**Background**

We run a fleet of driverless carriers in our own warehouses and repair them with our own technicians. Pallets wait on low stands. We need a low automated guided vehicle that drives under a loaded pallet, lifts it off the stand and carries it to the next one. Aisles are shared with people on foot. We need 500 vehicles a year.

**Goals**

- Carry 1,000 kg, centred, with its centre of gravity up to 0.9 m above the floor.
- Lift the pallet at least 25 mm clear of its stand, in 4 s or less.
- Travel at 1.2 m/s or more with full load.
- Turn on the spot within a circle of 1.4 m while the pallet keeps its direction. The pallet must also turn a quarter in 4 s relative to the vehicle.
- Stop within 1.5 m of detecting a person ahead, at full load and speed.
- Work seven hours between charges.

**Constraints**

- Pallets measure 1,200 x 1,000 mm. The stands leave a passage 920 mm wide and 290 mm high.
- The floor is dry indoor concrete with joints and dips of up to 10 mm. It carries printed position codes.
- The fleet server is reached by Wi-Fi. The vehicle's supply is 48 V; our charging points give up to 58 V and 40 A, and the vehicle docks with its rear.
- Own mass is 280 kg at most, to suit our workshop hoists.
- ISO 3691-4 applies.
- One technician with hand tools must be able to change a wheel or the battery on site.
- Lift and suspension joints need no greasing between yearly services.
- A vehicle with a flat battery must still be movable by hand.

## Design

**A lift and a turntable under 290 mm**

The passage is 290 mm high and the pallet must rise 25 mm above it. I set the lowered deck at 269 mm, which leaves 21 mm to drive in, and give it a 60 mm stroke. It then reaches 329 mm, 39 mm above the stand. A deck at 260 mm would lift the pallet only about 19 mm clear where the vehicle stands in a 10 mm dip and the stand doesn't.

The pallet must keep its direction while the vehicle turns, so lift and turntable have to be stacked. With the turntable below, the lift motor would turn with it and need a slip ring. With the turntable on top, its motor only rises and falls, and a loop of cable is enough. The stack is 25 mm of ground clearance, an iron lift frame with its top at 200, a slewing ring 42 high, a deck 15 thick over the ring, and a 12 mm rubber pad.

Seen from above, the drive wheels' axle line crosses the deck's axis, so the vehicle spins about the pallet's centre. The ends are arcs of about 1 m radius. The body is 1,180 x 830 mm over the bumpers, and its corners sweep a circle of 1.26 m.

**Keeping the driven wheels loaded**

I take 250 kg for the vehicle, so 1,250 kg or 12.3 kN stands on the floor. A rigid frame on six supports would leave a driven wheel hanging over a 10 mm dip. Sprung drive wheels fail differently: a spring set for 28% of the full weight pushes with 3.4 kN, while the empty vehicle weighs only 2.5 kN.

So each drive unit sits on a rocker with a caster at its front end, and the two rear casters share a pivoting beam. The body rests on three points, and the wheels always carry about 28% of whatever the weight is. A stop at 1 m/s² then needs a friction of 1/(0.28 x 9.81) = 0.36, which polyurethane on dry concrete should give. Under that stop a front caster carries about 2.8 kN, or 290 kg; I buy 400 kg twin casters.

The rocker pivots are the forward tipping line, 240 mm ahead of the deck's axis. The load's centre lies 0.805 m above them, so the load alone stays level up to 9.81 x 0.24/0.805 = 2.9 m/s². The drives can brake at 2 x 130/0.09/1,250 = 2.3 m/s² at most.

Rolling drag of 2% and 0.5 m/s² of acceleration need (245 + 625) x 0.09/2 = 39 N m a wheel. A 750 W servo with a 20:1 planetary reducer gives 44 N m rated. At 150 rpm a 180 mm wheel runs at 1.41 m/s. The reducer's own bearings carry the wheel, an iron core with an 8 mm polyurethane tread. Such wheels charge the vehicle, so a wire rope trails on the floor.

**One motor for four corners**

Load, deck, ring and frame make 10.5 kN. Four screw jacks would do it, but they need a chain or belt to keep them in step and nuts that want grease. I choose two lever shafts, joined by tie rods. Their four bell cranks push the frame up through short links, and four 30 mm posts guide it.

The levers swing from 19.5 degrees below level to 19.5 above, so the links stay within 2 degrees of upright. Lift arm and drive arm are both 90 mm, so the connecting rod pulls about as much as the load weighs, 11 kN at most before friction. On a 32 mm crank that is about 350 N m. A 750 W servo and a 300:1 cycloidal reducer give 450. The rod runs 62 mm out from the reducer's mounting face, which makes 11 x 62 = 680 N m of tilt; the main bearings take 1,660.

At both ends of the stroke the crank is 2 mm of rod travel short of dead centre. The holding torque falls to about a third, but the leverage rises. With the lift raised, the rod's line passes 9.5 mm from the crank's axis, so the full 450 N m would pull 47 kN against the stop. The driver therefore limits the crank to 250 N m there, or 26 kN. Whether the lift's steel and cast parts bear that has to be worked out. It is also twice the 12.5 kN radial rating of the reducer's main bearings, which stays open until their maker gives a static rating.

Levers, links, rockers and beam turn on hardened pins in PTFE-lined bushes, and the rod's big end is a lined spherical bearing. None of them needs grease.

**Turning the pallet**

A pallet of 1,000 kg has an inertia of 1,000 x (1.2² + 1.0²)/12 = 203 kg m². At 0.8 rad/s² it and the deck need 165 N m. A 400 W servo, a 50:1 right-angle reducer and a 22-tooth pinion on the ring's 132 teeth give 325 N m at 10 rpm. A quarter turn takes 1.5 + 1.3 = 2.8 s. The teeth do need grease, so the pinion has a guard.

**What 500 a year asks of the pieces**

The chassis is a ribbed A356 sand casting. A fabricated frame would have dozens of welds to distort it before its pads and bores could be milled. Iron would turn roughly 45 kg into 120 and break the mass limit. Every seat is milled from above, so one set-up reaches them all. The deck is A356 too. The lift frame and lift bracket are ductile iron, because they take concentrated forces in thin sections.

Levers, links, rockers and bearing seats are laser-cut from S355, 20 mm thick except for the 10 mm drive arms; weldments are bored after welding. Pins are turned from 16MnCr5, hardened and ground. Small brackets are laser-cut sheet.

The covers are vacuum-formed ABS. One tool forms both hoods, and one ring gives both side bands. The small pinion guard is injection-moulded, in an aluminium mould.

**Power, stopping and cables**

The battery is 48 V and 40 Ah, or 1.92 kWh. Seven hours allow an average of 274 W. A safety scanner in front, two stop buttons and both bumper edges open a safety relay. The motors then brake at 1 m/s²; after 1.5 s torque and brake supply drop, and the brakes hold.

Leads run in two side ducts, with free loops to the rockers and the lift frame. A camera looks down through the chassis at the floor codes.

**Assembly, and getting back in**

Posts, rockers, beam, lift drive and levers go onto the chassis from above, then the lift frame, ring, electronics and battery. Wheels, covers and deck come last.

For service the deck is raised, which leaves about 65 mm for a key on the eight cover screws. Only the lift motor's brake holds it there, so it needs a mechanical lock that is set before a hand goes under it; where that can sit, clear of the sliding covers, has to be worked out. The covers then slide off lengthwise, the rear one after its small port lid. The 18 kg battery leaves backward once the charging socket's stand and the leads across its way are off. A wheel comes off outward after its cap and four M6 screws. With a flat battery, a pack on a rear socket releases the wheel brakes.

**Against the brief**

- Payload: the lift drive needs 350 of 450 N m at the crank before friction. Friction has to be worked out: it may take 100 N m there, and 1.5 kN at the rod before the reducer's bearings reach their rating. The strength of deck, ring and chassis is to be tested, and so is a load off centre.
- Passage: met, 269 high and 830 wide, or 850 with the deck turned a quarter. Where only the stand is in a dip, 11 mm are left to drive in; whether a loaded pallet sags less than that on its stand is to be tested.
- Clear lift: met on level floor, 39 mm less about 1 mm of sag, which is an estimate. Not shown where the vehicle stands in a 10 mm dip and the stand doesn't: 39 - 1 - 10 = 28 mm leaves 3 mm for the loaded pallet's edges to droop beyond the deck. If they droop more, the stroke must grow.
- Lift time: met, 138 degrees at 60 degrees a second is 2.3 s, about 2.7 with ramps, of 4 allowed.
- Speed: met, 1.41 m/s against 1.2.
- Turning circle: met, 1.26 m of 1.4. Quarter turn: met, 2.8 s of 4.
- Floor: met for dips; the rockers follow about 14 mm under both wheels before their buffers touch. Crossing joints on 75 mm casters with full load is to be tested.
- Stopping: 1.41²/2 = 1.0 m of braking plus reaction; to be tested.
- Seven hours: not shown. Rolling at full load and speed takes 245 x 1.41 = 345 W, above the 274, so the buyer must be asked how much of the shift that is; a large share needs a bigger battery.
- Mass: met at about 247 of 280 kg by estimate, though above the 215 kg I had budgeted.
- Charging: met, the socket takes 58 V and 40 A. Wi-Fi: met, it is built into the controller. Reading the floor codes is to be tested.
- Greasing: met for levers, links, rockers and beam by the choice of bushes; their life, and that of the casters' own bearings, is to be tested.
- Wheel and battery changes, and moving by hand: to be tested. The battery has to pass over the rear beam with 4 mm left under the deck; a flatter isolator knob would give more.
- 500 a year: the processes are chosen for it; suppliers' capacity isn't confirmed yet.
- ISO 3691-4: not met while the scanners for sides and rear and the deck's lock are missing; the rest is to be tested.

There are four weak spots. The rear has no scanner, so the vehicle may back only into its charger, at 0.1 m/s. Nor does anything see a person beside or behind it while the pallet turns and its corners sweep a 1.56 m circle, or while the deck sinks to 11 mm above the hoods and can trap fingers: safety scanners must cover both sides and the rear too, and where they can sit has to be worked out. The model that follows still lacks these scanners and the deck's lock, and both hold up its release. If the lift dies lowered, 11 mm under the deck is too little for a key, and the deck must be unscrewed through its pad first. The rear lever's seats sag by an estimated 0.7 mm under full load; the casting's stress there has to be calculated, and its ribs deepened if it is too high. And if the lift runs onto its upper stop, the lift reducer's bearings briefly take twice their rated radial load; unless their maker allows that, a larger reducer is needed.

design.py (build123d, millimetres) builds the pieces and their assembly, and ends with product, the parts list, where each made piece names the folder of its shop programs. Its other words: bodies: what moves as one, the first standing still; joins: how the copies of a body hold; joints: a tree, each at 0 in the pose drawn; stops: copies that meet at the end of a range; loops: pins that close a linkage; couples: gears, screws, belts and cables; rolls: how it runs on the floor; cables: drawn only; order: each copy with the way it comes from, and how far; show: about six seconds of the product at work; along: threaded on before the wire is fixed; in_place: wound, tied or threaded where it sits; carries: the load of its use; yearly: how many are made in a year; spec: the ratings, loads, sizes and flows of such a product; turn: leaves its place by turning; drives: what moves each axis; tools: tool points with their payload; unit: two parts of one bought reducer or screw. Part 1 of 4:

FILE: design.py
"""Underride pallet-lifting AGV, 1,000 kg. The front is at -y, the wheel axle runs along x."""

import functools
import math
from collections import namedtuple

from build123d import *


SIDES = (-1, 1)

# ---------------------------------------------------------------- body and covers
HALF_WIDTH, HALF_LENGTH = 410, 585  # at the lower edge of the band
END_RADIUS, CORNER_RADIUS = 1000, 125
LEAN = 4.5
WALL, FRONT_WALL, BOND = 3, 4, 0.2  # the front fascia takes a blow on its stop button
BAND_LOW, BAND_HIGH, BAND_STEP, BAND_STEP_Y = 66, 196, 183, 275
WINDOW_HALF, WINDOW_LOW = 358, 90
HOOD_LOW, HOOD_TOP, HOOD_EDGE, SEAM = 174, 229, 12, 1
HOOD_CREASE_Y, NOSE_Y, NOSE_Z, NOSE_SLOPE, CREASE_RADIUS = 445, 462, 223, 8, 20
HOOD_OPENING_X, HOOD_OPENING_Y = 282, {"front": 290, "rear": 245}  # more than a finger's 25 mm (ISO 13854) from the lift frame
HOOD_OPENING_RADIUS, HOOD_HOLE, ISOLATOR_HOLE = 40, 7, 90  # under the deck
COVER_WASHER = (5.3, 15, 1.2)  # ISO 7093
WHEEL_NOTCH_HALF, WHEEL_NOTCH_Z = 60, 193  # behind the arch
BROW_HALF, BROW_Z, SCAN_LOW = 90, 203, 172
LID_HALF, LID_Y, LID_SCREW_X, LID_SCREW_Y = 84, 490, 55, 506  # at the rear
FASCIA_HALF, FASCIA_LOW, FASCIA_HIGH, FASCIA_BACK = 376, 76, BAND_HIGH - BOND, 440
FITTING_Z, STOP_HOLE = 145, 22.3  # panel hole to IEC 60947-5-1
STOP_BEZEL = (44, 6, 1)  # the ring round the front button: diameter, height and wall
GASKET = 0.8  # under each panel fitting
STOP_X, SONAR_X, LIGHT_X, RESET_X, RESET_Z = 283, 115, 330, 170, 162
LIGHT_WIDTH, LIGHT_LENGTH, LIGHT_PROUD = 10, 90, 1.5
LIGHT_FLANGE, LIGHT_FRONT, LIGHT_BACK, LIGHT_SCREW = (20, 106), FRONT_WALL + 0.5, 13, 48  # behind the fascia
LIGHT_POCKET, LIGHT_PILOT = (12, 84, 5), 2.3
DISPLAY_X, DISPLAY_BODY, DISPLAY_BEZEL = 160, (88, 52), (100, 64)  # at the rear
PORT_WINDOW = (100, 60)  # at the rear
Recess = namedtuple("Recess", "x width depth")
STOP_RECESS, DISPLAY_RECESS = Recess(275, 76, 18), Recess(DISPLAY_X, 120, 8)  # at the rear
PORT_RECESS, GRIP_RECESS = Recess(0, 166, 28), Recess(-207, 212, 20)  # at the rear
RECESS_HEIGHT, RECESS_Z, RECESS_DRAFT, RECESS_CORNER = 88, 143, 5, 13
SERVICE_PITCH, SERVICE_AT, SMALL_HOLE = 45, (-70, 17), 12.2  # power switch, brake release and its socket lie in the wide recess
ARCH_RADIUS, ARCH_Z, ARCH_INNER, ARCH_X, ARCH_THICK, ARCH_EDGE = 140, 70, 102, 400, 12, 3
ARCH_SCREW_Y, ARCH_SCREW_Z = 116, 44
BUMPER_PROUD, BUMPER_HIGH, BUMPER_END, BUMPER_EDGE = 5, 63, 385, 8

# ---------------------------------------------------------------- deck
DECK_WIDTH, DECK_LENGTH, DECK_CORNER, HEIGHT = 770, 850, 50, 269
PAD, PAD_THICK = (DECK_WIDTH - 1, DECK_LENGTH - 1), 12  # thick enough to lift a pallet clear from a 10 mm dip
PAD_PLUG, PAD_PLUG_HEIGHT, PAD_PLUG_STEM = 19, 3, (4.96, 2.5)  # plugs at the foot of the pad's holes cover the deck screws
DECK_TOP, DECK_LOW = HEIGHT - PAD_THICK, 240
DECK_PLATE, DECK_RIB, DECK_RIBS, DECK_RIM, DECK_HUB = 9, 28, 16, 12, (164, 202)  # underside
HATCH, HATCH_Y, HATCH_CORNER, HATCH_THICK, HATCH_SINK = (115, 85), 315, 6, 3, 7
HATCH_OPENING, HATCH_OPENING_RADIUS, HATCH_SCREWS, HATCH_PLAY = (100, 78), 30, (99, 69), 0.5

# ---------------------------------------------------------------- chassis
CLEARANCE, FLOOR_TOP, RIB_TOP, WEB_TOP = 25, 33, 62, 92
SEAT_LEVEL, PAD_LEVEL, TOWER_TOP, SPINE_TOP = 50, 60, 108, 128  # milled levels
CHASSIS_INSET, RIM, RAIL_X, RAIL_Y = 10, 10, 408, 382
DRAFT, STOCK = 2, 2.5
NOTCH_X, NOTCH_Y = 303, 92  # wheel notches
SPINE_X, SPINE_Y, TOWER_RADIUS, CASTER_HOLE, CAMERA_HOLE = 75, -38, 28, 73, 42
SPINE_FOOT_Y, SPINE_FOOT, SPINE_CREST_Y, SPINE_CREST = -58, (24, 224), -31, (16, 170)  # each spine runs from the front cross web into the bulkhead
SPOT_CUTTER, RUN_OUT = 16, 10  # the lift bracket's seats run out over the inboard edge of their pads
EDGE_LEAD = (-240, 544, 56)  # where a bumper's lead passes a notch in the rim
RIBS = [  # x0, x1, y0, y1 of ribs and pads, on both sides
    (67, 83, -332, 600), (0, 400, -332, -315), (0, 400, -149, -131), (0, 158, 173, 191), (0, 400, 355, 371),
    (0, 304, 45, 63), (218, 400, 232, 248), (208, 224, -600, -325), (0, 8, -600, -325),
    (20, 36, 47, 371), (142, 158, 47, 371), (0, 158, 47, 140), (46, 124, 24, 63), (60, 90, 47, 371),
    (44, 60, -600, -503), (275, 304, -325, -221), (288, 304, -221, -80), (288, 400, -343, -311), (288, 400, -290, -190), (356, 400, -190, -131),
    (288, 400, -102, -80), (380, 400, -131, -80), (275, 304, 47, 145), (288, 400, 80, 130), (288, 400, 161, 189), (288, 304, 145, 600),
    (288, 307, 120, 371), (150, 304, 352, 371), (244, 268, 355, 399), (277, 320, 478, 600), (0, 83, 419, 494)]
DRIVE_RIBS = [  # they carry the lift bracket, and lead the connecting rod's force back to the rockers
    (120, 208, -600, -473), (120, 224, -359, -300), (82, 100, -600, -325), (60, 90, -325, -140), (120, 158, -325, -140), (182, 196, -325, -140)]
LIFTING_HOLES = [(376, -325), (296, 493)]  # M10 for eye bolts, on both sides
FLOOR_HOLES = [(180, -415), (250, -50), (250, 300), (100, 525), (35, -250)]  # on both sides; they hold the casting while it is milled
CROSS_WEBS = [(285, -148, -132), (150, 174, 190)]  # half length, y0, y1 of webs that stand on ribs
LONG_WEBS = [(21, 35, 130, 213), (68, 82, 130, 213), (143, 157, 130, 182)]  # between the rear torque tube and the battery, on both sides
BULKHEAD_Y, BULKHEAD_TOP, BULKHEAD_FOOT, BULKHEAD_CREST = 54, 165, (490, 16), (230, 12)  # it carries the rear lever's seats in to the spines
KNEE, KNEE_TOP = (47, 123, 25, 58), 124  # where a spine runs into the bulkhead
BRACE, BRACE_TOP = 14, 104
BRACES = [((-SPINE_X, -50), (-160, -140)), ((SPINE_X, -10), (210, -140)), ((112, -46), (148, -228))]  # webs from the spines out toward the rockers and the lift bracket

# ---------------------------------------------------------------- pivots and plates
PLATE, PIN, EYE, LEAD_IN = 20, 25, 21, 0.5
EDGE_BREAK = 0.4  # on the castings' cut edges that a hand meets
BUSH, BUSH_FLANGE = 28, 1.5  # lined flanged bush, ISO 3547 25 x 28 x 21.5
SIDE_PLAY, SEAT_PLAY = 0.5, 0.1  # a seat's play is set by sliding it along its slot
STEP, SEAT_STEP = PLATE + BUSH_FLANGE + SIDE_PLAY, PLATE + BUSH_FLANGE + SEAT_PLAY  # from one plate to the next on a pin
PIN_RUN, PRESS = PIN - 0.02, 0.04  # journals are f7; seats are s6 in H7
PIN_HEAD, PIN_SEAT, PIN_TAIL, PIN_RELIEF = (32, 4), 22, 4.3, (2, 0.3)  # a link pin's seat is pressed into its eye, up to the journal's shoulder
COLLAR = 3  # a pivot is pressed in up to its collar, which is its thrust face too
SEAT_STEPS = (-SEAT_STEP, SEAT_STEP + COLLAR)  # from a plate to its seats: on the plain side, and beyond the collar
CLIP_GROOVE, CLIP_WIDTH, CLIP_PLAY = 21, 1.3, 0.2  # groove to DIN 471
PIVOT_Z = 95
SEAT_HEIGHT, SEAT_BASE, SEAT_FOOT, SEAT_EYE, SEAT_SCREW = PIVOT_Z - SEAT_LEVEL, 92, 14, 24, 36
TENON, TENON_DEPTH, SLOT, SLOT_DEPTH = 19.88, 5.5, 20, 6  # under each seat, to take its shear
WASHER = (38, 6)

# ---------------------------------------------------------------- wheels and suspension
WHEEL_RADIUS, WHEEL_X, WHEEL_WIDTH, TREAD, TREAD_EDGE = 90, 357, 55, 8, 4
CUP, WEB_AT, WEB, HUB_RECESS = 150, 35, 10, 88  # inside the wheel
CUP_DEPTH, WHEEL_DOWEL = 32, (6, 16)  # the cup's floor centres the wheel on the rim of its reducer's flange
FLANGE_PLAY = 0.05  # that seat is F8, so that it goes on together with the dowel
CAP, CAP_THICK, CAP_SCREWS = 112, 3, 100  # its screws
# The body stands on the rockers' pivots and the beam's. With 1,000 kg at 0.9 m it stays level to 3.5 m/s2 of braking; the drives give 2.3 at most
ROCKER_X, ROCKER_Y, ROCKER_SWING, ROCKER_EYE = 332, -240, 2.5, 65  # the buffers meet before the nose can ground, at 4 degrees
BEAM_Y, BEAM_SWING, HUB = 455, 3, 32
FRONT_CASTER, REAR_CASTER = (304, -435), (190, BEAM_Y)
CASTER_HEIGHT, CASTER_WHEEL, CASTER_TRAIL, CASTER_SCREWS = 105, 75, 24, 68
MOUNT_THICK, MOUNT_WIDTH, MOUNT_CORNER, MOUNT_TONGUE, MOUNT_LAP = 12, 96, 5, 90, 40  # caster mounts
MOUNT_LAND = 10  # for a fillet weld of 8 all round the lap, clear of the caster's screws
BUFFER, BUFFER_HEIGHT, ROCKER_BUFFERS, BEAM_BUFFER = 20, 15, (-325, 115), 62

# ---------------------------------------------------------------- bought drives
Servo = namedtuple("Servo", "flange pilot circle screw shaft key reach stator brake encoder")
SERVO_750 = Servo(80, 70, 90, 6, 19, 6, 35, 95, 30, 25)  # 80 mm servo flange
SERVO_400 = Servo(60, 50, 70, 5, 14, 5, 30, 80, 30, 22)  # 60 mm servo flange
SERVO_FLANGE, PLUG, PLUG_X, PLUG_LENGTH = 8, 16, 11, 18
Reducer = namedtuple("Reducer", "back body flange circle pilot nose output holes screw angles recess")
WHEEL_REDUCER = Reducer(50, 86, 126, 110, 90, 60, 80, 63, 6, range(45, 360, 90), 40)  # output to ISO 9409-1-63-4-M6
LIFT_REDUCER = Reducer(146, 120, 156, 138, 118, 30, 100, 80, 8, range(30, 360, 60), 50)  # output to ISO 9409-1-80-6-M8
REDUCER_FLANGE, OUTPUT_FLANGE, OUTPUT_RECESS, ADAPTER = 12, 14, 6, 24
WHEEL_RATIO, LIFT_RATIO, DECK_RATIO = 20, 300, 50
GEARBOX_Z, GEARBOX_BODY, GEARBOX_FLANGE, GEARBOX_CIRCLE, GEARBOX_PILOT = 183, 80, 90, 100, 80
GEARBOX_DROP, GEARBOX_REACH, GEARBOX_SHAFT, KEY, KEY_LENGTH = 85, 58, 20, 6, 28

# ---------------------------------------------------------------- lift
STROKE = 60
LEVER_Y, LIFT_ARM, TIE_ARM, LINK, BELL_HUB, BELL_X = (-270, 95), 90, 65, 85, 38, 253
TUBE, TUBE_WALL, TIE_SHANK = 60, 5, 18
DRIVE_ARM, DRIVE_ANGLE, DRIVE_X, DRIVE_HUB = 90, 115, 200, 40
ARM_PLATE, FORK = 10, STEP + SIDE_PLAY  # drive arm and cheek make a fork round the connecting rod
Pin = namedtuple("Pin", "journal seat")  # lengths
SHORT_PIN, FORK_PIN = Pin(STEP + SIDE_PLAY, PLATE), Pin(SIDE_PLAY + ARM_PLATE + FORK, ARM_PLATE)
CRANK_AT, THROW, ROD, ROD_EYE, CRANK_DISC = (-415, 122), 32, 120, 32, 20  # the rod has 2 mm left to dead centre at each end of the stroke
BALL_JOINT, BALL_SEAT = 42, 41.98  # PTFE-lined spherical plain bearing GE 25 UK, ISO 12240-1, in an M7 seat
SWITCH_BEYOND, SWITCH_SLOT = PIN_SEAT / 2 - 1, 6  # a lift switch sees the edge of a tie pin arrive at the end of the stroke, and is set in its slot
BRACKET_X, BRACKET_RADIUS, BRACKET_FOOT, BRACKET_DEPTH = 126, 78, (60, 108), 70
BRACKET_SCREW_Y, BRACKET_SCREW_X, BRACKET_DOWEL = 94, (15, 35, 55), (25, 72)
DOWEL, DOWEL_LENGTH, DOWEL_DRILL, DOWEL_DEPTH = 8, 20, 7.8, 11
DOWEL_SLIP, DOWEL_SLOT = 8.02, (10, 8.1)  # of two dowels, one locates a piece in an F7 hole, and one clocks it in a slot
LUG_OFFSET, LUG_Z = 87.5, 150
POSTS = [(s * x, y) for x, y in ((200, -125), (150, 182)) for s in SIDES]
POST, POST_SEAT, POST_VENT, GUIDE, GUIDE_LENGTH, GUIDE_RELIEF = 30, 45, 10, 34, 60, 42
FRAME_TOP, FRAME_PLATE, FRAME_RIB, FRAME_RING, FRAME_SEAT = 200, 10, 24, (132, 186), (140, 174)
LUG_MILLED = 174

# ---------------------------------------------------------------- deck rotation
MODULE, RING_TEETH, PINION_TEETH, BACKLASH, PINION_ANGLE = 3, 132, 22, 0.08, 240
RING_HEIGHT, RING_INNER, RING_STEP, RING_BORE, RING_RACE, RING_SPIGOT = 42, 32, 6, 280, 345, 386
RING_INNER_CIRCLE, RING_OUTER_CIRCLE = 312, 368
PINION_Z, PINION_WIDTH, PINION_SINK, PINION_HUB = 204, 28, 7, (40, 12)
GUARD_RADIUS, GUARD_WALL, GUARD_HEIGHT, GUARD_DRAFT, GUARD_REACH, GUARD_SCREW, GUARD_THREAD = 43, 2, 35.5, 1, 204, (0, 51), 11
GUARD_SHUT_OFF = 4  # lean of its open end, where the mould's halves meet
ZERO_AT, ZERO_SCREWS, ZERO_Z = (70, -222), (32, 52), 235.5

# ---------------------------------------------------------------- electrics
SHEET, SHELF_Z, PILLAR_HEX, PILLAR_STUD = 3, 170, 17, 14
HOOD_PILLARS = {"front": ((372, -175), (SPINE_X, -325)), "rear": ((372, 175), (256, 385))}  # none stands behind the battery
DUCT_X, DUCT_WIDTH, DUCT_HEIGHT, DUCT_SHEET, DUCT_PILLAR_X, DUCT_Y, DUCT_END = 328, 48, 16, 2, 316, (-325, 175), 15
TIE_BAND, TIE_HEIGHT, DUCT_TIES = (4.8, 1.2), 20.5, (-195, -90, 98)
SHELF_X, SHELF_Y, SHELF_PILLARS, SHELF_NOTCH = (-232, 14), (-492, -338), [(x, y) for x in (-216, 0) for y in (-350, -468)], (-66, -478)
FINGER, FINGER_Y, FINGER_X, FINGER_LENGTH, FINGER_TIE = 20, -300, (-215, -6), 55, 40  # two fingers of the shelf carry the deck's and the lift's leads
LEAD_ARM, LEAD_ARM_SCREW, LEAD_ARM_TIES = (98, -245), -96, (-135, -225)  # an arm of the camera plate carries two leads through the lift
MOTOR_LEAD, SIGNAL_LEAD, SERVO_TIE = 8, 5, -48
SWITCH_FLANGE_Y, SWITCH_FLANGE_Z, SWITCH_ARM_TOP, SWITCH_HOLE, SHELF_SKIRT = -222, 140, 166, 12.4, (-356, 150)
CONTROLLER_AT, CONTROLLER, CONTROLLER_EARS = (-158, -415), (96, 116, 32), 130
BOARD_AT, BOARD, BOARD_HOLES, BOARD_THICK, STANDOFF = (-56, -415), (84, 116), (74, 106), 1.6, 10
TRAY_X, TRAY_Y, TRAY_THICK = (268, 388), (212, 478), 6
TRAY_SCREWS = [(x, y) for x in (280, 376) for y in (240, 363)]
DRIVER, DRIVER_X, DRIVER_Y, DRIVER_EARS = (44, 136, 92), (303, 353), 297, 152
MODULE_Y, MODULE_EARS = (404, 451), 100
BATTERY, BATTERY_Y, BATTERY_SCREWS = (436, 155, 145), 301.5, (462, 123)
CHOPPER, CHOPPER_Y = (130, 30, 34), 399
STRAP, STRAP_RUN, STRAP_BEND, STRAP_TRAIL = 2.5, 60, 15, 30  # the earthing strap drops through a hole in the floor and trails on the ground
STRAP_LUG, STRAP_BARREL = (10, 1), (4.5, 7, 16)  # its ring lug
CAMERA_PLATE, CAMERA_PLATE_SCREWS, CAMERA_SCREWS = (170, 60), 36, 44
SPEAKER, SPEAKER_Y, SPEAKER_LEVEL, SPEAKER_SCREWS, SOUND_HOLE, SOUND_CIRCLE = 64, -88, 33, 52, 10, 30
SCANNER, SCANNER_Y, SCANNER_Z, SCANNER_SCREWS, SCANNER_STAND = (80, 80, 52), -526, 114, 40, (72, 128, 52)
SCANNER_FEET, SCANNER_FEET_Y, DRIVER_ACCESS = (104, 16), -10, 11
SCREEN_SHEET, SCREEN_HEIGHT, SCREEN_BACK, SCREEN_WING, SCREEN_LIP = 1.5, 86, (48, 42), (46, 74), 10
SCREEN_RELIEF, SCREEN_HOLE, SCREEN_HOLE_AT = 2, 18, (52, 27.5)
SOCKET_Y, SOCKET_FOOT_Y, SOCKET_STAND, SOCKET_SCREWS, SOCKET_WINDOW = 525, 543, 170, 104, (72, 32)

# ---------------------------------------------------------------- threads and screw seats
PITCH = {3: 0.5, 4: 0.7, 5: 0.8, 6: 1, 8: 1.25, 10: 1.5}
CORE = {3: 2.5, 4: 3.3, 5: 4.2, 6: 5, 8: 6.8, 10: 8.5}
FREE = {3: 3.4, 4: 4.5, 5: 5.5, 6: 6.6, 8: 9, 10: 11}
CAP_HEAD = {3: 5.5, 4: 7, 5: 8.5, 6: 10, 8: 13, 10: 16}
SUNK_HEAD = 2.24  # ISO 10642, times the thread
DRILL_POINT = 140


def sin(angle):
    return math.sin(math.radians(angle))


def cos(angle):
    return math.cos(math.radians(angle))


def tan(angle):
    return math.tan(math.radians(angle))


def polar(radius, angle, about=(0, 0)):
    return about[0] + radius * cos(angle), about[1] + radius * sin(angle)


def bearing(a, b):
    """The direction from a to b, in degrees."""
    return math.degrees(math.atan2(b[1] - a[1], b[0] - a[0]))


def swing(pivot, arm, far, link, side):
    """The angle of an arm whose tip is tied to a far point by a link."""
    span = math.dist(pivot, far)
    return bearing(pivot, far) + side * math.degrees(math.acos((arm**2 + span**2 - link**2) / (2 * arm * span)))


def circle_of(diameter, angles, about=(0, 0)):
    return [polar(diameter / 2, a, about) for a in angles]


def corners_of(size, about=(0, 0)):
    return [(about[0] + i * size[0] / 2, about[1] + j * size[1] / 2) for i, j in ((-1, -1), (1, -1), (1, 1), (-1, 1))]


def both_sides(points):
    return [(s * x, y) for x, y in points for s in SIDES]


def span_of(centre, size):
    """x0, x1, y0, y1 of a rectangle."""
    return centre[0] - size[0] / 2, centre[0] + size[0] / 2, centre[1] - size[1] / 2, centre[1] + size[1] / 2


def mirrored(spans):
    return [(x0, x1, y0, y1) if s > 0 else (-x1, -x0, y0, y1) for x0, x1, y0, y1 in spans for s in SIDES]


def flange_dowel(unit):
    """The dowel of an ISO 9409-1 flange lies on its bolt circle, and is as thick as its screws."""
    return -unit.holes / 2, 0


EIGHT, FOUR = [22.5 + 45 * k for k in range(8)], range(45, 360, 90)

# The lift, lowered: places in the y-z plane
LEVER_ANGLE = swing((0, PIVOT_Z), LIFT_ARM, (LUG_OFFSET, LUG_Z), LINK, -1)
LEVERS = [(y, PIVOT_Z) for y in LEVER_Y]
TIPS = [polar(LIFT_ARM, LEVER_ANGLE, p) for p in LEVERS]
TIES = [polar(TIE_ARM, LEVER_ANGLE + 90, p) for p in LEVERS]
LUGS = [(y + LUG_OFFSET, LUG_Z) for y in LEVER_Y]
DRIVE_PIN = polar(DRIVE_ARM, LEVER_ANGLE + DRIVE_ANGLE, LEVERS[0])
CRANK_ANGLE = swing(CRANK_AT, THROW, DRIVE_PIN, ROD, 1)
CRANK_PIN = polar(THROW, CRANK_ANGLE, CRANK_AT)
LINK_X, LUG_X, TIE_X, ROD_X = BELL_X - STEP, BELL_X - 2 * STEP, BELL_X + STEP, DRIVE_X - STEP
CRANK_X = BRACKET_X + LIFT_REDUCER.nose
CRANK_SHOULDER = ROD_X - CRANK_X
POST_TOP = TOWER_TOP + GUIDE_LENGTH + STROKE
LIFT_SWITCHES = [(LEVER_Y[0] + way * (TIES[0][0] - LEVER_Y[0] + SWITCH_BEYOND), TIES[0][1]) for way in (1, -1)]  # lowered and raised
GEAR_CENTRES = MODULE * (RING_TEETH + PINION_TEETH) / 2
PINION_AT = polar(GEAR_CENTRES, PINION_ANGLE)
RING_TOP = FRAME_TOP + RING_HEIGHT
WHEEL_AT, ROCKER_AT = (0, WHEEL_RADIUS), (ROCKER_Y, PIVOT_Z)
HOOD_INSET = WALL + BOND
HOOD_UNDER = HOOD_TOP - WALL

# What is milled and tapped in the chassis
LEVER_SEATS = both_sides([(BELL_X + PLATE / 2 + SEAT_STEPS[1], y) for y in LEVER_Y])
ROCKER_SEATS = both_sides([(ROCKER_X + PLATE / 2 + step, ROCKER_Y) for step in SEAT_STEPS])
ROCKER_PAIR, BEAM_PAIR = (ROCKER_X + (PLATE + COLLAR) / 2, ROCKER_Y), (0, BEAM_Y + COLLAR / 2)  # the middle between two seats
SEAT_SLOTS = [  # middle, length and direction
    *[(p, PLATE + SLOT + 2, 0) for p in LEVER_SEATS],
    *[(p, 3 * PLATE + COLLAR + SLOT + 6, turn) for p, turn in zip(both_sides([ROCKER_PAIR]) + [BEAM_PAIR], (0, 0, 90))]]
SEAT_SCREWS = [(x, y + k * SEAT_SCREW) for x, y in LEVER_SEATS + ROCKER_SEATS for k in SIDES] + both_sides([(SEAT_SCREW, BEAM_Y + step) for step in SEAT_STEPS])
BRACKET_SCREWS = [(BRACKET_X + x, CRANK_AT[0] + k * BRACKET_SCREW_Y) for k in SIDES for x in BRACKET_SCREW_X]
BRACKET_DOWELS = [(BRACKET_X + BRACKET_DOWEL[0], CRANK_AT[0] + k * BRACKET_DOWEL[1]) for k in SIDES]
TALL_PILLARS = both_sides(HOOD_PILLARS["front"] + HOOD_PILLARS["rear"])
SHORT_PILLARS = SHELF_PILLARS + both_sides([(DUCT_PILLAR_X, y) for y in DUCT_Y])
ROCKER_BUFFER_PLACES = both_sides([(ROCKER_X + PLATE / 2, y) for y in ROCKER_BUFFERS])
BEAM_BUFFER_PLACES = both_sides([(BEAM_BUFFER, BEAM_Y)])
BATTERY_PLACES = corners_of(BATTERY_SCREWS, (0, BATTERY_Y))
STAND_FEET = corners_of(SCANNER_FEET, (0, SCANNER_FEET_Y))
STAND_SCREWS = [(x, SCANNER_Y + y) for x, y in STAND_FEET] + both_sides([(SPINE_X, SOCKET_FOOT_Y)])
CHOPPER_SCREWS = both_sides([(SPINE_X, CHOPPER_Y)])
STRAP_SCREW = (FLOOR_HOLES[2][0], FLOOR_HOLES[2][1] - STRAP_RUN)  # on a masked pad, so the lug meets bare metal
SPINE_SCREWS = corners_of((2 * SPINE_X, CAMERA_PLATE_SCREWS)) + [(SPINE_X, LEAD_ARM_SCREW)]
SPEAKER_PLACES, SPEAKER_SPOT = corners_of((SPEAKER_SCREWS, SPEAKER_SCREWS), (0, SPEAKER_Y)), span_of((0, SPEAKER_Y), (SPEAKER + 6, SPEAKER + 6))
LIFT_REDUCER_RIB = sum(DRIVE_RIBS[2][:2]) / 2
CHASSIS_SPOTS = {
    SPINE_TOP: [span_of((s * SPINE_X, SPINE_Y), (26, 160)) for s in SIDES],
    TOWER_TOP: [span_of(p, (60, 60)) for p in POSTS],
    PAD_LEVEL: mirrored([(214, TRAY_X[1] + 3, TRAY_Y[0] - 3, TRAY_Y[1] + 3)])
    + [span_of(p, (26, 26)) for p in TALL_PILLARS + SHORT_PILLARS + ROCKER_BUFFER_PLACES + both_sides(LIFTING_HOLES)]
    + [span_of(p, (26, 44)) for p in CHOPPER_SCREWS]
    + [span_of((0, SCANNER_Y), (138, 62)), span_of((0, SOCKET_FOOT_Y - 5), (180, 44)), span_of((LIFT_REDUCER_RIB, CRANK_AT[0]), (36, 56))],
    SEAT_LEVEL: [span_of(p, (38, 102)) for p in LEVER_SEATS]
    + mirrored([span_of(ROCKER_PAIR, (84, 102))])
    + [span_of(BEAM_PAIR, (150, 84))]
    + [span_of((EDGE_LEAD[0], k * (EDGE_LEAD[1] - 4)), (20, 44)) for k in SIDES]
    + [span_of((BRACKET_X + (BRACKET_DEPTH - RUN_OUT) / 2, CRANK_AT[0] + k * 81), (82 + RUN_OUT, 60)) for k in SIDES],
}
ARCH_LANDS = mirrored([(ARCH_X, ARCH_X + 24, -ARCH_RADIUS - 10, ARCH_RADIUS + 10)])
CHASSIS_TAPS = [  # thread, depth, level, places
    (10, 18.5, SEAT_LEVEL, SEAT_SCREWS + BRACKET_SCREWS),
    (10, 18.5, PAD_LEVEL, both_sides(LIFTING_HOLES)),
    (8, 16.5, PAD_LEVEL, TALL_PILLARS + SHORT_PILLARS),
    (6, 14, PAD_LEVEL, ROCKER_BUFFER_PLACES + BATTERY_PLACES),
    (6, 14, SEAT_LEVEL, BEAM_BUFFER_PLACES),
    (5, 12, PAD_LEVEL, both_sides(TRAY_SCREWS) + STAND_SCREWS + CHOPPER_SCREWS + [STRAP_SCREW]),
    (5, 12, SPINE_TOP, SPINE_SCREWS),
]
ARCH_SCREW_DEPTH = 10
SOUND_HOLES = [(0, SPEAKER_Y), *circle_of(SOUND_CIRCLE, range(0, 360, 60), (0, SPEAKER_Y))]


# ================================================================ shared features
def turned(points):
    """A solid of revolution about Z through (radius, z) points."""
    with BuildPart() as part:
        with BuildSketch(Plane.XZ):
            Polygon(*points, align=None)
        revolve(axis=Axis.Z)
    return part.part


def drilled_depth(size, depth):
    """To the point of the tap drill, under a thread of this depth."""
    return depth + 2 * PITCH[size] + CORE[size] / 2 / tan(DRILL_POINT / 2)


def tapped_hole(size, depth):
    """A blind tapped hole at each current location."""
    core = CORE[size] / 2
    add(turned([(0, 0), (size / 2, 0), (size / 2, -depth), (core, -depth), (core, -depth - 2 * PITCH[size]), (0, -drilled_depth(size, depth))]), mode=Mode.SUBTRACT)


def sunk_hole(size, depth):
    """A through hole with the seat of a countersunk screw."""
    head, free = SUNK_HEAD * size / 2, FREE[size] / 2
    add(turned([(0, 0), (head, 0), (free, free - head), (free, -depth), (0, -depth)]), mode=Mode.SUBTRACT)


def bore(diameter, length=PLATE):
    """An H7 bore up from each current location, with a lead-in at both ends."""
    r, c = diameter / 2, LEAD_IN
    add(turned([(0, 0), (r + c, 0), (r, c), (r, length - c), (r + c, length), (0, length)]), mode=Mode.SUBTRACT)


def dowel_hole(depth, diameter=DOWEL):
    """A blind reamed hole for a dowel at each current location."""
    r, drill = diameter / 2, DOWEL_DRILL / 2
    add(turned([(0, 0), (r, 0), (r, -depth), (drill, -depth), (drill, -depth - 1), (0, -depth - 1 - drill / tan(DRILL_POINT / 2))]), mode=Mode.SUBTRACT)


def dowel_slot(place, depth):
    """A slot for a dowel, along a place's X and down from it."""
    with BuildSketch(Plane(place)) as sketch:
        SlotOverall(*DOWEL_SLOT)
    extrude(sketch.sketch, amount=-depth, mode=Mode.SUBTRACT)


def rod(diameter, z0, z1, mode=Mode.ADD):
    """A cylinder along Z at each current location."""
    with Locations((0, 0, (z0 + z1) / 2)):
        Cylinder(diameter / 2, abs(z1 - z0), mode=mode)


def block(x0, x1, y0, y1, z0, z1, mode=Mode.ADD):
    with Locations(((x0 + x1) / 2, (y0 + y1) / 2, (z0 + z1) / 2)):
        Box(x1 - x0, y1 - y0, z1 - z0, mode=mode)


def patch(x0, x1, y0, y1, radius=0, mode=Mode.ADD):
    """A rectangle in the current sketch."""
    with Locations(((x0 + x1) / 2, (y0 + y1) / 2)):
        if radius:
            RectangleRounded(x1 - x0, y1 - y0, radius, mode=mode)
        else:
            Rectangle(x1 - x0, y1 - y0, mode=mode)


def belted(*circles):
    """The face inside a belt laid counter-clockwise round (centre, radius) circles."""
    pairs = list(zip(circles, circles[1:] + circles[:1]))
    normals = [bearing(a, b) - math.degrees(math.acos((ra - rb) / math.dist(a, b))) for (a, ra), (b, rb) in pairs]
    with BuildSketch() as sketch:
        with BuildLine():
            for ((a, ra), (b, rb)), normal, following in zip(pairs, normals, normals[1:] + normals[:1]):
                Line(polar(ra, normal, a), polar(rb, normal, b))
                CenterArc(b, rb, normal, (following - normal) % 360)
        make_face()
    return sketch.sketch


def kinks(sketch):
    """The vertices at which a sketch's outlines change direction."""
    found = []
    for vertex in sketch.vertices():
        at = Vector(vertex)
        ways = [edge % t for edge in sketch.edges() for t in (0, 1) if (edge @ t - at).length < 1e-4]
        if len(ways) == 2 and abs(ways[0].dot(ways[1])) < 0.999:
            found.append(vertex)
    return found


def level_edges(part, z):
    return part.edges().filter_by(lambda e: abs(e.bounding_box().min.Z - z) + abs(e.bounding_box().max.Z - z) < 0.01)


def plan(inset):
    """The body's outline seen from above, so far inside the band's lower edge."""
    with BuildSketch() as sketch:
        Rectangle(2 * (HALF_WIDTH - inset), 3 * HALF_LENGTH)
        for end in SIDES:
            with Locations((0, end * (HALF_LENGTH - END_RADIUS))):
                Circle(END_RADIUS - inset, mode=Mode.INTERSECT)
        fillet(sketch.vertices(), CORNER_RADIUS - inset)
    return sketch.sketch


def gear_outline(teeth):
    """Involute teeth of 20 degrees, the first on +X."""
    pitch = MODULE * teeth / 2
    base, tip, root = pitch * cos(20), pitch + MODULE, pitch - 1.25 * MODULE

    def half(radius):
        pressure = math.acos(base / max(radius, base))
        return 90 / teeth + math.degrees(tan(20) - math.tan(pressure) + pressure - BACKLASH / 2 / pitch) - 20

    start = max(base, root)
    radii = [start + (tip - start) * f for f in (0, 0.1, 0.3, 0.6, 1)]
    with BuildLine() as tooth:
        for side in SIDES:
            Spline(*[polar(r, side * half(r)) for r in radii])
            if root < base:
                Line(polar(root, side * half(root)), polar(base, side * half(base)))
        CenterArc((0, 0), tip, -half(tip), 2 * half(tip))
        CenterArc((0, 0), root, half(root), 360 / teeth - 2 * half(root))
    return Face(Wire([Rot(0, 0, 360 * k / teeth) * edge for k in range(teeth) for edge in tooth.edges()]))


def facing(origin, z_dir, x_dir):
    return Location(Plane(origin=origin, x_dir=x_dir, z_dir=z_dir))


def outward(side, x, at, turn=0):
    """A place on an axis parallel to the axle, with Z pointing away from the middle and Y up."""
    return facing((side * x, *at), (side, 0, 0), (0, side, 0)) * Rot(0, 0, turn)


def inward(side, x, at):
    return outward(side, x, at) * Rot(0, 180, 0)


def upright(side, x, at, turn=0):
    """The place of a plate that stands between x and x + PLATE on this side."""
    return outward(1, x if side > 0 else -x - PLATE, at, turn)


# ================================================================ covers, all drawn for the +y end
def inset_at(z):
    return (z - BAND_LOW) * tan(LEAN)


def on_fascia(x, z=FITTING_Z):
    """The place on the fascia's face: Z out of it, Y up along it."""
    centre, radius = (0, HALF_LENGTH - END_RADIUS), END_RADIUS - HOOD_INSET - inset_at(z)
    corner = math.degrees(math.asin((HALF_WIDTH - CORNER_RADIUS) / (END_RADIUS - CORNER_RADIUS)))
    if abs(x) > radius * sin(corner):
        centre = polar(END_RADIUS - CORNER_RADIUS, 90 - math.copysign(corner, x), centre)
        radius -= END_RADIUS - CORNER_RADIUS
    turn = math.degrees(math.asin((x - centre[0]) / radius))
    return facing((*polar(radius, 90 - turn, centre), z), (sin(turn) * cos(LEAN), cos(turn) * cos(LEAN), sin(LEAN)), (-cos(turn), sin(turn), 0))


def in_recess(recess):
    """The place on the flat floor of a recess in the rear fascia."""
    return on_fascia(recess.x, RECESS_Z) * Pos(0, 0, -recess.depth)


def on_nose(x, y):
    """The place on the hood's sloping nose."""
    return Pos(x, y, NOSE_Z - (y - NOSE_Y) * tan(NOSE_SLOPE)) * Rot(-NOSE_SLOPE, 0, 0)


def leaning_body(inset, z0, z1):
    with BuildPart() as part:
        with BuildSketch(Plane.XY.offset(z0)):
            add(plan(inset + inset_at(z0)))
        extrude(amount=z1 - z0, taper=LEAN)
    return part.part


def make_side_band():
    with BuildPart() as part:
        add(leaning_body(0, BAND_LOW, BAND_HIGH))
        add(leaning_body(WALL, BAND_LOW - 1, BAND_HIGH + 1), mode=Mode.SUBTRACT)
        split(bisect_by=Plane.XZ, keep=Keep.BOTTOM)
        with BuildSketch(Plane.YZ):  # wheel arches, and the step in the upper edge
            with Locations((0, ARCH_Z)):
                Circle(ARCH_RADIUS + SEAM)
            patch(0, ARCH_RADIUS + SEAM, 0, ARCH_Z)
            patch(0, BAND_STEP_Y, BAND_STEP, HEIGHT)
        extrude(amount=HALF_LENGTH, both=True, mode=Mode.SUBTRACT)
        block(-WINDOW_HALF, WINDOW_HALF, FASCIA_BACK, HALF_LENGTH, WINDOW_LOW, HEIGHT, Mode.SUBTRACT)
    return part.part


@functools.cache
def hood_body(wall, low):
    """The hood as a solid, down to low: its outside, or with a wall its inside."""
    far = HALF_LENGTH + 40
    with BuildPart() as part:
        add(leaning_body(HOOD_INSET + wall, low, HEIGHT))
        with BuildSketch(Plane.YZ) as roof:
            Polygon((-40, 0), (far, 0), (far, NOSE_Z - (far - NOSE_Y) * tan(NOSE_SLOPE)), (NOSE_Y, NOSE_Z), (HOOD_CREASE_Y, HOOD_TOP), (-40, HOOD_TOP), align=None)
            fillet(roof.vertices().filter_by_position(Axis.X, HOOD_CREASE_Y, NOSE_Y), CREASE_RADIUS)
            if wall:
                offset(amount=-wall)
        extrude(amount=HALF_LENGTH, both=True, mode=Mode.INTERSECT)
        walls = part.faces().filter_by(lambda f: abs(f.normal_at().Z - sin(LEAN)) < 0.01)
        fillet([e for e in walls.edges() if e.bounding_box().min.Z > BAND_HIGH], HOOD_EDGE - wall)
    return part.part


@functools.cache
def hood_skin():
    with BuildPart() as part:
        add(hood_body(0, HOOD_LOW))
        add(hood_body(WALL, HOOD_LOW - 10), mode=Mode.SUBTRACT)
        split(bisect_by=Plane.XZ.offset(-SEAM), keep=Keep.BOTTOM)
    return part.part


def hood_screws(end):
    return both_sides([(x, abs(y)) for x, y in HOOD_PILLARS[end]])


def hood(end):
    with BuildPart() as part:
        add(hood_skin())
        with BuildSketch(Plane.XY.offset(BAND_HIGH)):  # for the lift frame, and the screws
            RectangleRounded(2 * HOOD_OPENING_X, 2 * HOOD_OPENING_Y[end], HOOD_OPENING_RADIUS)
            with Locations(hood_screws(end)):
                Circle(HOOD_HOLE / 2)
        extrude(amount=HEIGHT, mode=Mode.SUBTRACT)
        block(-FASCIA_HALF - SEAM, FASCIA_HALF + SEAM, FASCIA_BACK, HALF_LENGTH, 0, BAND_HIGH, Mode.SUBTRACT)
        block(-HALF_WIDTH, HALF_WIDTH, 0, WHEEL_NOTCH_HALF, 0, WHEEL_NOTCH_Z, Mode.SUBTRACT)
    return part.part


def make_front_hood():
    with BuildPart() as part:
        add(hood("front"))
        block(-BROW_HALF, BROW_HALF, LID_Y, HALF_LENGTH, 0, BROW_Z, Mode.SUBTRACT)  # over the scanner
    return part.part


def make_rear_hood():
    with BuildPart() as part:
        add(hood("rear"))
        with BuildSketch():  # for the lid over the charging socket
            patch(-LID_HALF - SEAM, LID_HALF + SEAM, LID_Y - SEAM, HALF_LENGTH + 20, 3)
            with Locations((0, HATCH_Y)):  # a hand reaches the battery's isolator through the deck's hatch
                Circle(ISOLATOR_HOLE / 2)
        extrude(amount=HEIGHT, mode=Mode.SUBTRACT)
    return part.part


def make_port_lid():
    with BuildPart() as part:
        add(hood_skin())
        block(-LID_HALF, LID_HALF, LID_Y, HALF_LENGTH, BAND_HIGH, HEIGHT, Mode.INTERSECT)
        with Locations([on_nose(s * LID_SCREW_X, LID_SCREW_Y) for s in SIDES]):
            Hole(FREE[3] / 2, 2 * WALL)
    return part.part


def recess_room(recess, wall):
    """What a formed recess takes out of the rear fascia's body."""
    mouth = on_fascia(max(abs(recess.x) - recess.width / 2, 0), FASCIA_LOW).position.Y + 2
    floor = Plane(in_recess(recess)).offset(-wall)
    with BuildPart() as part:
        with BuildSketch(Plane((recess.x, mouth, RECESS_Z), (1, 0, 0), (0, -1, 0))):
            RectangleRounded(recess.width + 2 * wall, RECESS_HEIGHT + 2 * wall, RECESS_CORNER + wall)
        extrude(amount=100, taper=RECESS_DRAFT)
        split(bisect_by=floor, keep=Keep.TOP)
        fillet(part.faces().filter_by(floor).sort_by(Axis.Y)[0].edges(), 3 + wall)
    return part.part


@functools.cache
def fascia_body(wall, recesses=()):
    """A fascia as a solid: its face, or with a wall its back."""
    with BuildPart() as part:
        add(leaning_body(HOOD_INSET + wall, FASCIA_LOW - 20 - wall, FASCIA_HIGH + 20 + wall))
        split(bisect_by=Plane.XZ.offset(wall + 20 - FASCIA_BACK), keep=Keep.BOTTOM)
        for recess in recesses:
            add(recess_room(recess, wall), mode=Mode.SUBTRACT)
        if recesses:
            skin = part.faces().filter_by(GeomType.CONE).sort_by(SortBy.AREA)[-1]
            fillet([e for wire in skin.inner_wires() for e in wire.edges()], 5 - wall)
    return part.part


def fascia_skin(wall, recesses=()):
    with BuildPart() as part:
        add(fascia_body(0, recesses))
        add(fascia_body(wall, recesses), mode=Mode.SUBTRACT)
        block(-FASCIA_HALF, FASCIA_HALF, FASCIA_BACK, HALF_LENGTH, FASCIA_LOW, FASCIA_HIGH, Mode.INTERSECT)
    return part.part


FRONT_HOLES = [(on_fascia(STOP_X), STOP_HOLE), (on_fascia(RESET_X, RESET_Z), SMALL_HOLE)] + [(on_fascia(s * SONAR_X), 18.2) for s in SIDES]
POWER, RELEASE, RESCUE = (in_recess(GRIP_RECESS) * Pos(SERVICE_AT[0] + k * SERVICE_PITCH, SERVICE_AT[1]) for k in range(3))
REAR_HOLES = [(in_recess(STOP_RECESS), STOP_HOLE), (POWER, STOP_HOLE), (RELEASE, STOP_HOLE), (RESCUE, SMALL_HOLE)]
REAR_RECESSES = (STOP_RECESS, DISPLAY_RECESS, PORT_RECESS, GRIP_RECESS)


def light_slot(side):
    """The ends of a light strip's slot, as x and z."""
    ends = [(on_fascia(side * LIGHT_X) * Pos(0, k * (LIGHT_LENGTH - LIGHT_WIDTH) / 2, -FRONT_WALL / 2)).position for k in SIDES]
    return [(p.X, p.Z) for p in ends]


def front_windows():
    with BuildSketch() as sketch:
        patch(-BROW_HALF, BROW_HALF, SCAN_LOW, HEIGHT, 6)  # the scanner's slot
        for side in SIDES:
            SlotArc(Edge.make_line(*light_slot(side)), LIGHT_WIDTH + 1.5)
    return sketch.sketch


REAR_WINDOWS = ((PORT_RECESS, PORT_WINDOW), (DISPLAY_RECESS, (DISPLAY_BODY[0] + 3, DISPLAY_BODY[1] + 3)))


def rear_windows():
    with BuildSketch() as sketch:
        for recess, size in REAR_WINDOWS:
            at = in_recess(recess).position
            patch(*span_of((at.X, at.Z), size), 4)
    return sketch.sketch


def make_front_fascia():
    with BuildPart() as part:
        add(fascia_skin(FRONT_WALL))
        extrude(Plane.XZ * front_windows(), amount=HALF_LENGTH, dir=(0, 1, 0), mode=Mode.SUBTRACT)
        for place, diameter in FRONT_HOLES:
            with Locations(place):
                Hole(diameter / 2, 2 * FRONT_WALL)
    return part.part


def make_rear_fascia():
    with BuildPart() as part:
        add(fascia_skin(WALL, REAR_RECESSES))
        extrude(Plane.XZ * rear_windows(), amount=HALF_LENGTH, dir=(0, 1, 0), mode=Mode.SUBTRACT)
        for place, diameter in REAR_HOLES:
            with Locations(place):
                Hole(diameter / 2, 2 * WALL)
    return part.part


def make_light_strip():
    """Z = 0 is the fascia's face."""
    with BuildPart() as part:
        with BuildSketch(Plane.XY.offset(-LIGHT_BACK)):
            RectangleRounded(*LIGHT_FLANGE, 3)
        extrude(amount=LIGHT_BACK - LIGHT_FRONT)
        with BuildSketch(Plane.XY.offset(-LIGHT_FRONT)):
            SlotOverall(LIGHT_LENGTH, LIGHT_WIDTH, rotation=90)
        extrude(amount=LIGHT_FRONT + LIGHT_PROUD)
        with BuildSketch(Plane.XY.offset(-LIGHT_BACK)):  # room for the LEDs
            RectangleRounded(*LIGHT_POCKET[:2], 4)
        extrude(amount=LIGHT_POCKET[2], mode=Mode.SUBTRACT)
        with Locations([(0, k * LIGHT_SCREW) for k in SIDES]):  # pilots for tapping screws
            rod(LIGHT_PILOT, -LIGHT_BACK, -LIGHT_FRONT, Mode.SUBTRACT)
    return part.part


def arch_outline():
    """X along the robot, Y up from the floor."""
    with BuildSketch() as sketch:
        for radius, z, mode in ((ARCH_RADIUS, ARCH_Z, Mode.ADD), (ARCH_INNER, WHEEL_RADIUS, Mode.SUBTRACT)):
            with Locations((0, z - 100)):
                SlotCenterToCenter(200, 2 * radius, rotation=90, mode=mode)
        patch(-200, 200, CLEARANCE, HEIGHT, mode=Mode.INTERSECT)
        fillet(sketch.vertices().group_by(Axis.Y)[0], 6)
    return sketch.sketch


ARCH_SCREWS = both_sides([(ARCH_SCREW_Y, ARCH_SCREW_Z)])


def make_wheel_arch():
    with BuildPart() as part:
        extrude(arch_outline(), amount=ARCH_THICK, dir=(0, 0, 1))
        chamfer(level_edges(part, ARCH_THICK), ARCH_EDGE)
        with Locations([(*p, ARCH_THICK) for p in ARCH_SCREWS]):
            sunk_hole(5, ARCH_THICK)
    return part.part


def chassis_slab():
    with BuildPart() as part:
        with BuildSketch(Plane.XY.offset(CLEARANCE)):
            add(plan(CHASSIS_INSET))
        extrude(amount=RIB_TOP - CLEARANCE, taper=DRAFT)
    return part.part


def make_bumper():
    with BuildPart() as part:
        with BuildSketch(Plane.XY.offset(CLEARANCE)):
            add(plan(-BUMPER_PROUD))
        extrude(amount=BUMPER_HIGH - CLEARANCE)
        fillet(part.edges().filter_by(Axis.Z, reverse=True), BUMPER_EDGE)
        with BuildSketch(Plane.XY.offset(CLEARANCE)):  # it is bonded to the chassis' rim
            add(plan(CHASSIS_INSET - 0.1))
        extrude(amount=BUMPER_HIGH - CLEARANCE, taper=DRAFT, mode=Mode.SUBTRACT)
        split(bisect_by=Plane.XZ.offset(-BUMPER_END), keep=Keep.BOTTOM)
    return part.part


# ================================================================ castings
def hollows(sketch, z, depth):
    """Drafted pockets with rounded floors, from the faces of a sketch at z; a negative depth goes down."""
    rooms = []
    for face in sketch.faces():
        with BuildPart() as room:
            up = face if face.normal_at().Z * depth > 0 else -face
            extrude(Pos(0, 0, z) * up, amount=abs(depth), taper=DRAFT)
            fillet(level_edges(room, z + depth), 3)
        rooms.append(room.part)
    return rooms


def clamp_hole():
    """A hole at each current location for a screw that holds the casting on the mill, with its head under the cut."""
    seat, r = CLAMP_SEAT[0] / 2, FREE[8] / 2
    add(turned([(0, 0), (seat, 0), (seat, -CLAMP_SEAT[1]), (r, -CLAMP_SEAT[1] - (seat - r) * tan(31)), (r, -30), (0, -30)]), mode=Mode.SUBTRACT)


def braces(width):
    return [belted((a, width / 2), (b, width / 2)) for a, b in BRACES]


def chassis_pockets():
    with BuildSketch() as sketch:
        add(plan(CHASSIS_INSET + RIM))
        for span in mirrored(RIBS) + DRIVE_RIBS:
            patch(*span, mode=Mode.SUBTRACT)
        add(braces(BRACE + 2), mode=Mode.SUBTRACT)
        fillet(kinks(sketch), 5)
    return sketch.sketch

@functools.cache
def chassis_casting():
    with BuildPart() as part:
        add(chassis_slab())
        with BuildSketch(Plane.XY.offset(CLEARANCE)):  # side rails, flush with the band
            RectangleRounded(2 * RAIL_X, 2 * RAIL_Y, 4)
        extrude(amount=RIB_TOP - CLEARANCE, taper=DRAFT)
        add(hollows(chassis_pockets(), RIB_TOP + 1, FLOOR_TOP - RIB_TOP - 1), mode=Mode.SUBTRACT)
        with BuildSketch(Plane.XY.offset(RIB_TOP)):  # webs
            for span in [(-x, x, y0, y1) for x, y0, y1 in CROSS_WEBS] + mirrored(LONG_WEBS):
                patch(*span, 4)
        extrude(amount=WEB_TOP - RIB_TOP, taper=DRAFT)
        with BuildSketch(Plane.XY.offset(RIB_TOP)):  # braces
            add(braces(BRACE))
        extrude(amount=BRACE_TOP - RIB_TOP, taper=DRAFT)
        for z, size in ((RIB_TOP, BULKHEAD_FOOT), (BULKHEAD_TOP, BULKHEAD_CREST)):  # the bulkhead stands behind the travel motors
            with BuildSketch(Plane.XY.offset(z)):
                patch(*span_of((0, BULKHEAD_Y), size), 4)
        loft()
        with BuildSketch(Plane.XY.offset(RIB_TOP)):  # knees
            for span in mirrored([KNEE]):
                patch(*span, 6)
        extrude(amount=KNEE_TOP - RIB_TOP, taper=DRAFT)
        with BuildSketch(Plane.XY.offset(FLOOR_TOP)):  # pad of the speaker
            patch(*span_of((0, SPEAKER_Y), (SPEAKER, SPEAKER)), 6)
        extrude(amount=SPEAKER_LEVEL + STOCK - FLOOR_TOP, taper=DRAFT)
        with BuildSketch(Plane.XY.offset(TOWER_TOP + STOCK).rotated((180, 0, 0))):  # towers of the guide posts
            with Locations([(x, -y) for x, y in POSTS]):
                Circle(TOWER_RADIUS - 3)
        extrude(amount=TOWER_TOP + STOCK - FLOOR_TOP + 1, taper=-DRAFT)
        for side in SIDES:  # the spine rises between the travel motors
            with BuildSketch(Plane.XY.offset(FLOOR_TOP - 1)):
                patch(*span_of((side * SPINE_X, SPINE_FOOT_Y), SPINE_FOOT), 6)
            with BuildSketch(Plane.XY.offset(SPINE_TOP + STOCK)):
                patch(*span_of((side * SPINE_X, SPINE_CREST_Y), SPINE_CREST), 4)
            loft()
        with BuildSketch(Plane.XY.offset(CLEARANCE)):  # openings for wheels, casters and camera
            for span in mirrored([(NOTCH_X, HALF_WIDTH + 20, -NOTCH_Y, NOTCH_Y)]):
                patch(*span, 10)
            with Locations(both_sides([FRONT_CASTER, REAR_CASTER])):
                Circle(CASTER_HOLE)
            Circle(CAMERA_HOLE)
        extrude(amount=RIB_TOP - CLEARANCE + 2, taper=-DRAFT, mode=Mode.SUBTRACT)
    return part.part


ARCH_HOLES = [outward(s, ARCH_X, p) for s in SIDES for p in ARCH_SCREWS]


def seat_slots():
    with BuildSketch() as sketch:
        for middle, length, turn in SEAT_SLOTS:
            with Locations(middle):
                SlotOverall(length, SLOT, rotation=turn)
    return sketch.sketch


def make_chassis():
    with BuildPart() as part:
        add(chassis_casting())
        for level, spans in [*CHASSIS_SPOTS.items(), (CLEARANCE, ARCH_LANDS)]:
            with BuildSketch(Plane.XY.offset(level)):
                for span in spans:
                    patch(*span, SPOT_CUTTER / 2)
            extrude(amount=RIB_TOP + 5 - level if level < RIB_TOP else 5, mode=Mode.SUBTRACT)
        with BuildSketch(Plane.XY.offset(SEAT_LEVEL - SLOT_DEPTH)):  # for the tenons of the bearing seats
            add(seat_slots())
        extrude(amount=RIB_TOP, mode=Mode.SUBTRACT)
        with Locations([(*p, SEAT_LEVEL) for p in BRACKET_DOWELS]):
            dowel_hole(DOWEL_DEPTH)
        with Locations([(*p, TOWER_TOP) for p in POSTS]):  # seats of the guide posts, H7; a drift reaches each post from below
            r, vent = POST / 2, POST_VENT / 2
            add(turned([(0, 0), (r + LEAD_IN, 0), (r, -LEAD_IN), (r, -POST_SEAT), (vent, -POST_SEAT), (vent, -TOWER_TOP), (0, -TOWER_TOP)]), mode=Mode.SUBTRACT)
        for size, depth, level, places in CHASSIS_TAPS:
            with Locations([(*p, level) for p in places]):
                tapped_hole(size, depth)
        with Locations(ARCH_HOLES):
            tapped_hole(5, ARCH_SCREW_DEPTH)
        with BuildSketch(Plane.XY.offset(SPEAKER_LEVEL)):
            patch(*SPEAKER_SPOT, SPOT_CUTTER / 2)
        extrude(amount=5, mode=Mode.SUBTRACT)
        for places, diameter in ((SOUND_HOLES, SOUND_HOLE), (SPEAKER_PLACES, 4), (both_sides(FLOOR_HOLES), FREE[8]), (POSTS, POST_VENT)):
            with Locations([Pos(*p, CLEARANCE) * Rot(180, 0, 0) for p in places]):  # through the floor, their mouths broken
                CounterSinkHole(diameter / 2, diameter / 2 + EDGE_BREAK, FLOOR_TOP - CLEARANCE, 90)
    return part.part


LUG_PLACES = both_sides([(LUG_X + PLATE / 2, y) for y, z in LUGS])
LUG_CUTS = mirrored([span_of((LUG_X + PLATE / 2 + k * (PLATE + SPOT_CUTTER) / 2, y), (SPOT_CUTTER, 55)) for y, z in LUGS for k in SIDES])
LUG_HOLES = [outward(s, LUG_X + PLATE, lug) for lug in LUGS for s in SIDES]
RING_SCREWS, RING_DOWELS = circle_of(RING_INNER_CIRCLE, EIGHT), circle_of(RING_INNER_CIRCLE, (0, 180))
CLAMP_HOLES, CLAMP_SEAT = circle_of(RING_INNER_CIRCLE, (45, 90, 135, 225, 270, 315)), (16, 5)  # they hold the casting while it is milled
GEARBOX_SCREWS = circle_of(GEARBOX_CIRCLE, FOUR, PINION_AT)
GEARBOX_SPOT, GEARBOX_CUTTER = span_of(PINION_AT, (GEARBOX_FLANGE + 4, GEARBOX_FLANGE + 4)), 20
GUARD = Pos(*PINION_AT, FRAME_TOP) * Rot(0, 0, PINION_ANGLE)
GUARD_EARS = [(GUARD_SCREW[0], k * GUARD_SCREW[1]) for k in SIDES]
GUARD_SCREW_PLACES = [tuple((GUARD * Pos(*p)).position)[:2] for p in GUARD_EARS]
ZERO_SCREW_PLACES = [(ZERO_AT[0] + x, ZERO_AT[1]) for x in ZERO_SCREWS]
ZERO_EAR = (ZERO_AT[0] + sum(ZERO_SCREWS) / 2, ZERO_AT[1])


def spoke(to, radius, root):
    """An arm from the lift frame's ring out to a point."""
    return belted((polar(sum(FRAME_SEAT) / 2, bearing((0, 0), to)), root), (to, radius))


def arm(post, lug, *radii):
    """An arm from the lift frame's ring out to a guide post and a lug."""
    root = polar(sum(FRAME_SEAT) / 2, bearing((0, 0), lug))
    circles = list(zip((root, post, lug), radii))
    return belted(*(circles if (bearing(root, lug) - bearing(root, post)) % 360 < 180 else circles[::-1]))


def frame_outline():
    with BuildSketch() as sketch:
        Circle(FRAME_RING[1])
        for post, lug in zip(POSTS, LUG_PLACES):
            add(arm(post, lug, 46, TOWER_RADIUS + 5, 33))
        add(spoke(PINION_AT, 62, 68))
        add(belted((ZERO_EAR, 22), ((ZERO_EAR[0], -130), 22)))
        fillet(kinks(sketch), 8)
    return sketch.sketch


def hanging(face, top, bottom):
    """A drafted solid that hangs down from a face."""
    down = face.face() if face.face().normal_at().Z < 0 else -face.face()
    return extrude(Pos(0, 0, top) * down, amount=top - bottom, taper=DRAFT, mode=Mode.PRIVATE)


@functools.cache
def frame_casting():
    top, under = FRAME_TOP + STOCK, FRAME_TOP - FRAME_PLATE
    with BuildPart() as part:
        add(hanging(frame_outline(), top, under))
        add(turned([(FRAME_SEAT[0] - 4, under + 1), (FRAME_SEAT[0], under - 3), (FRAME_SEAT[0] + 1, LUG_MILLED), (FRAME_SEAT[1] - 1, LUG_MILLED), (FRAME_SEAT[1], under - 3), (FRAME_SEAT[1] + 4, under + 1)]))
        add(turned([(0, top), (FRAME_RING[0], top), (FRAME_RING[0] + 0.5, under), (0, under)]), mode=Mode.SUBTRACT)
        for post, lug in zip(POSTS, LUG_PLACES):
            add(hanging(arm(post, lug, 14, 24, 14), under + 1, FRAME_TOP - FRAME_RIB))
        add(hanging(spoke(PINION_AT, 58, 12), under + 1, GEARBOX_Z - STOCK))
        with Locations(POSTS):  # bosses of the guide bushes
            add(turned([(0, under + 1), (TOWER_RADIUS + 1, under + 1), (TOWER_RADIUS - 2, TOWER_TOP - STOCK), (0, TOWER_TOP - STOCK)]))
        with BuildPart(mode=Mode.PRIVATE) as lug:
            with BuildSketch(Plane.YZ):
                add(belted(((0, LUG_Z), EYE), ((0, under), EYE + 5)))
            extrude(amount=PLATE, both=True)
            with BuildSketch(Plane.XY.offset(LUG_Z - EYE - 1)):
                Rectangle(PLATE + 3, 4 * EYE)
            extrude(amount=under - LUG_Z + EYE + 2, taper=-DRAFT, mode=Mode.INTERSECT)
        with Locations(LUG_PLACES):
            add(lug.part)
    return part.part
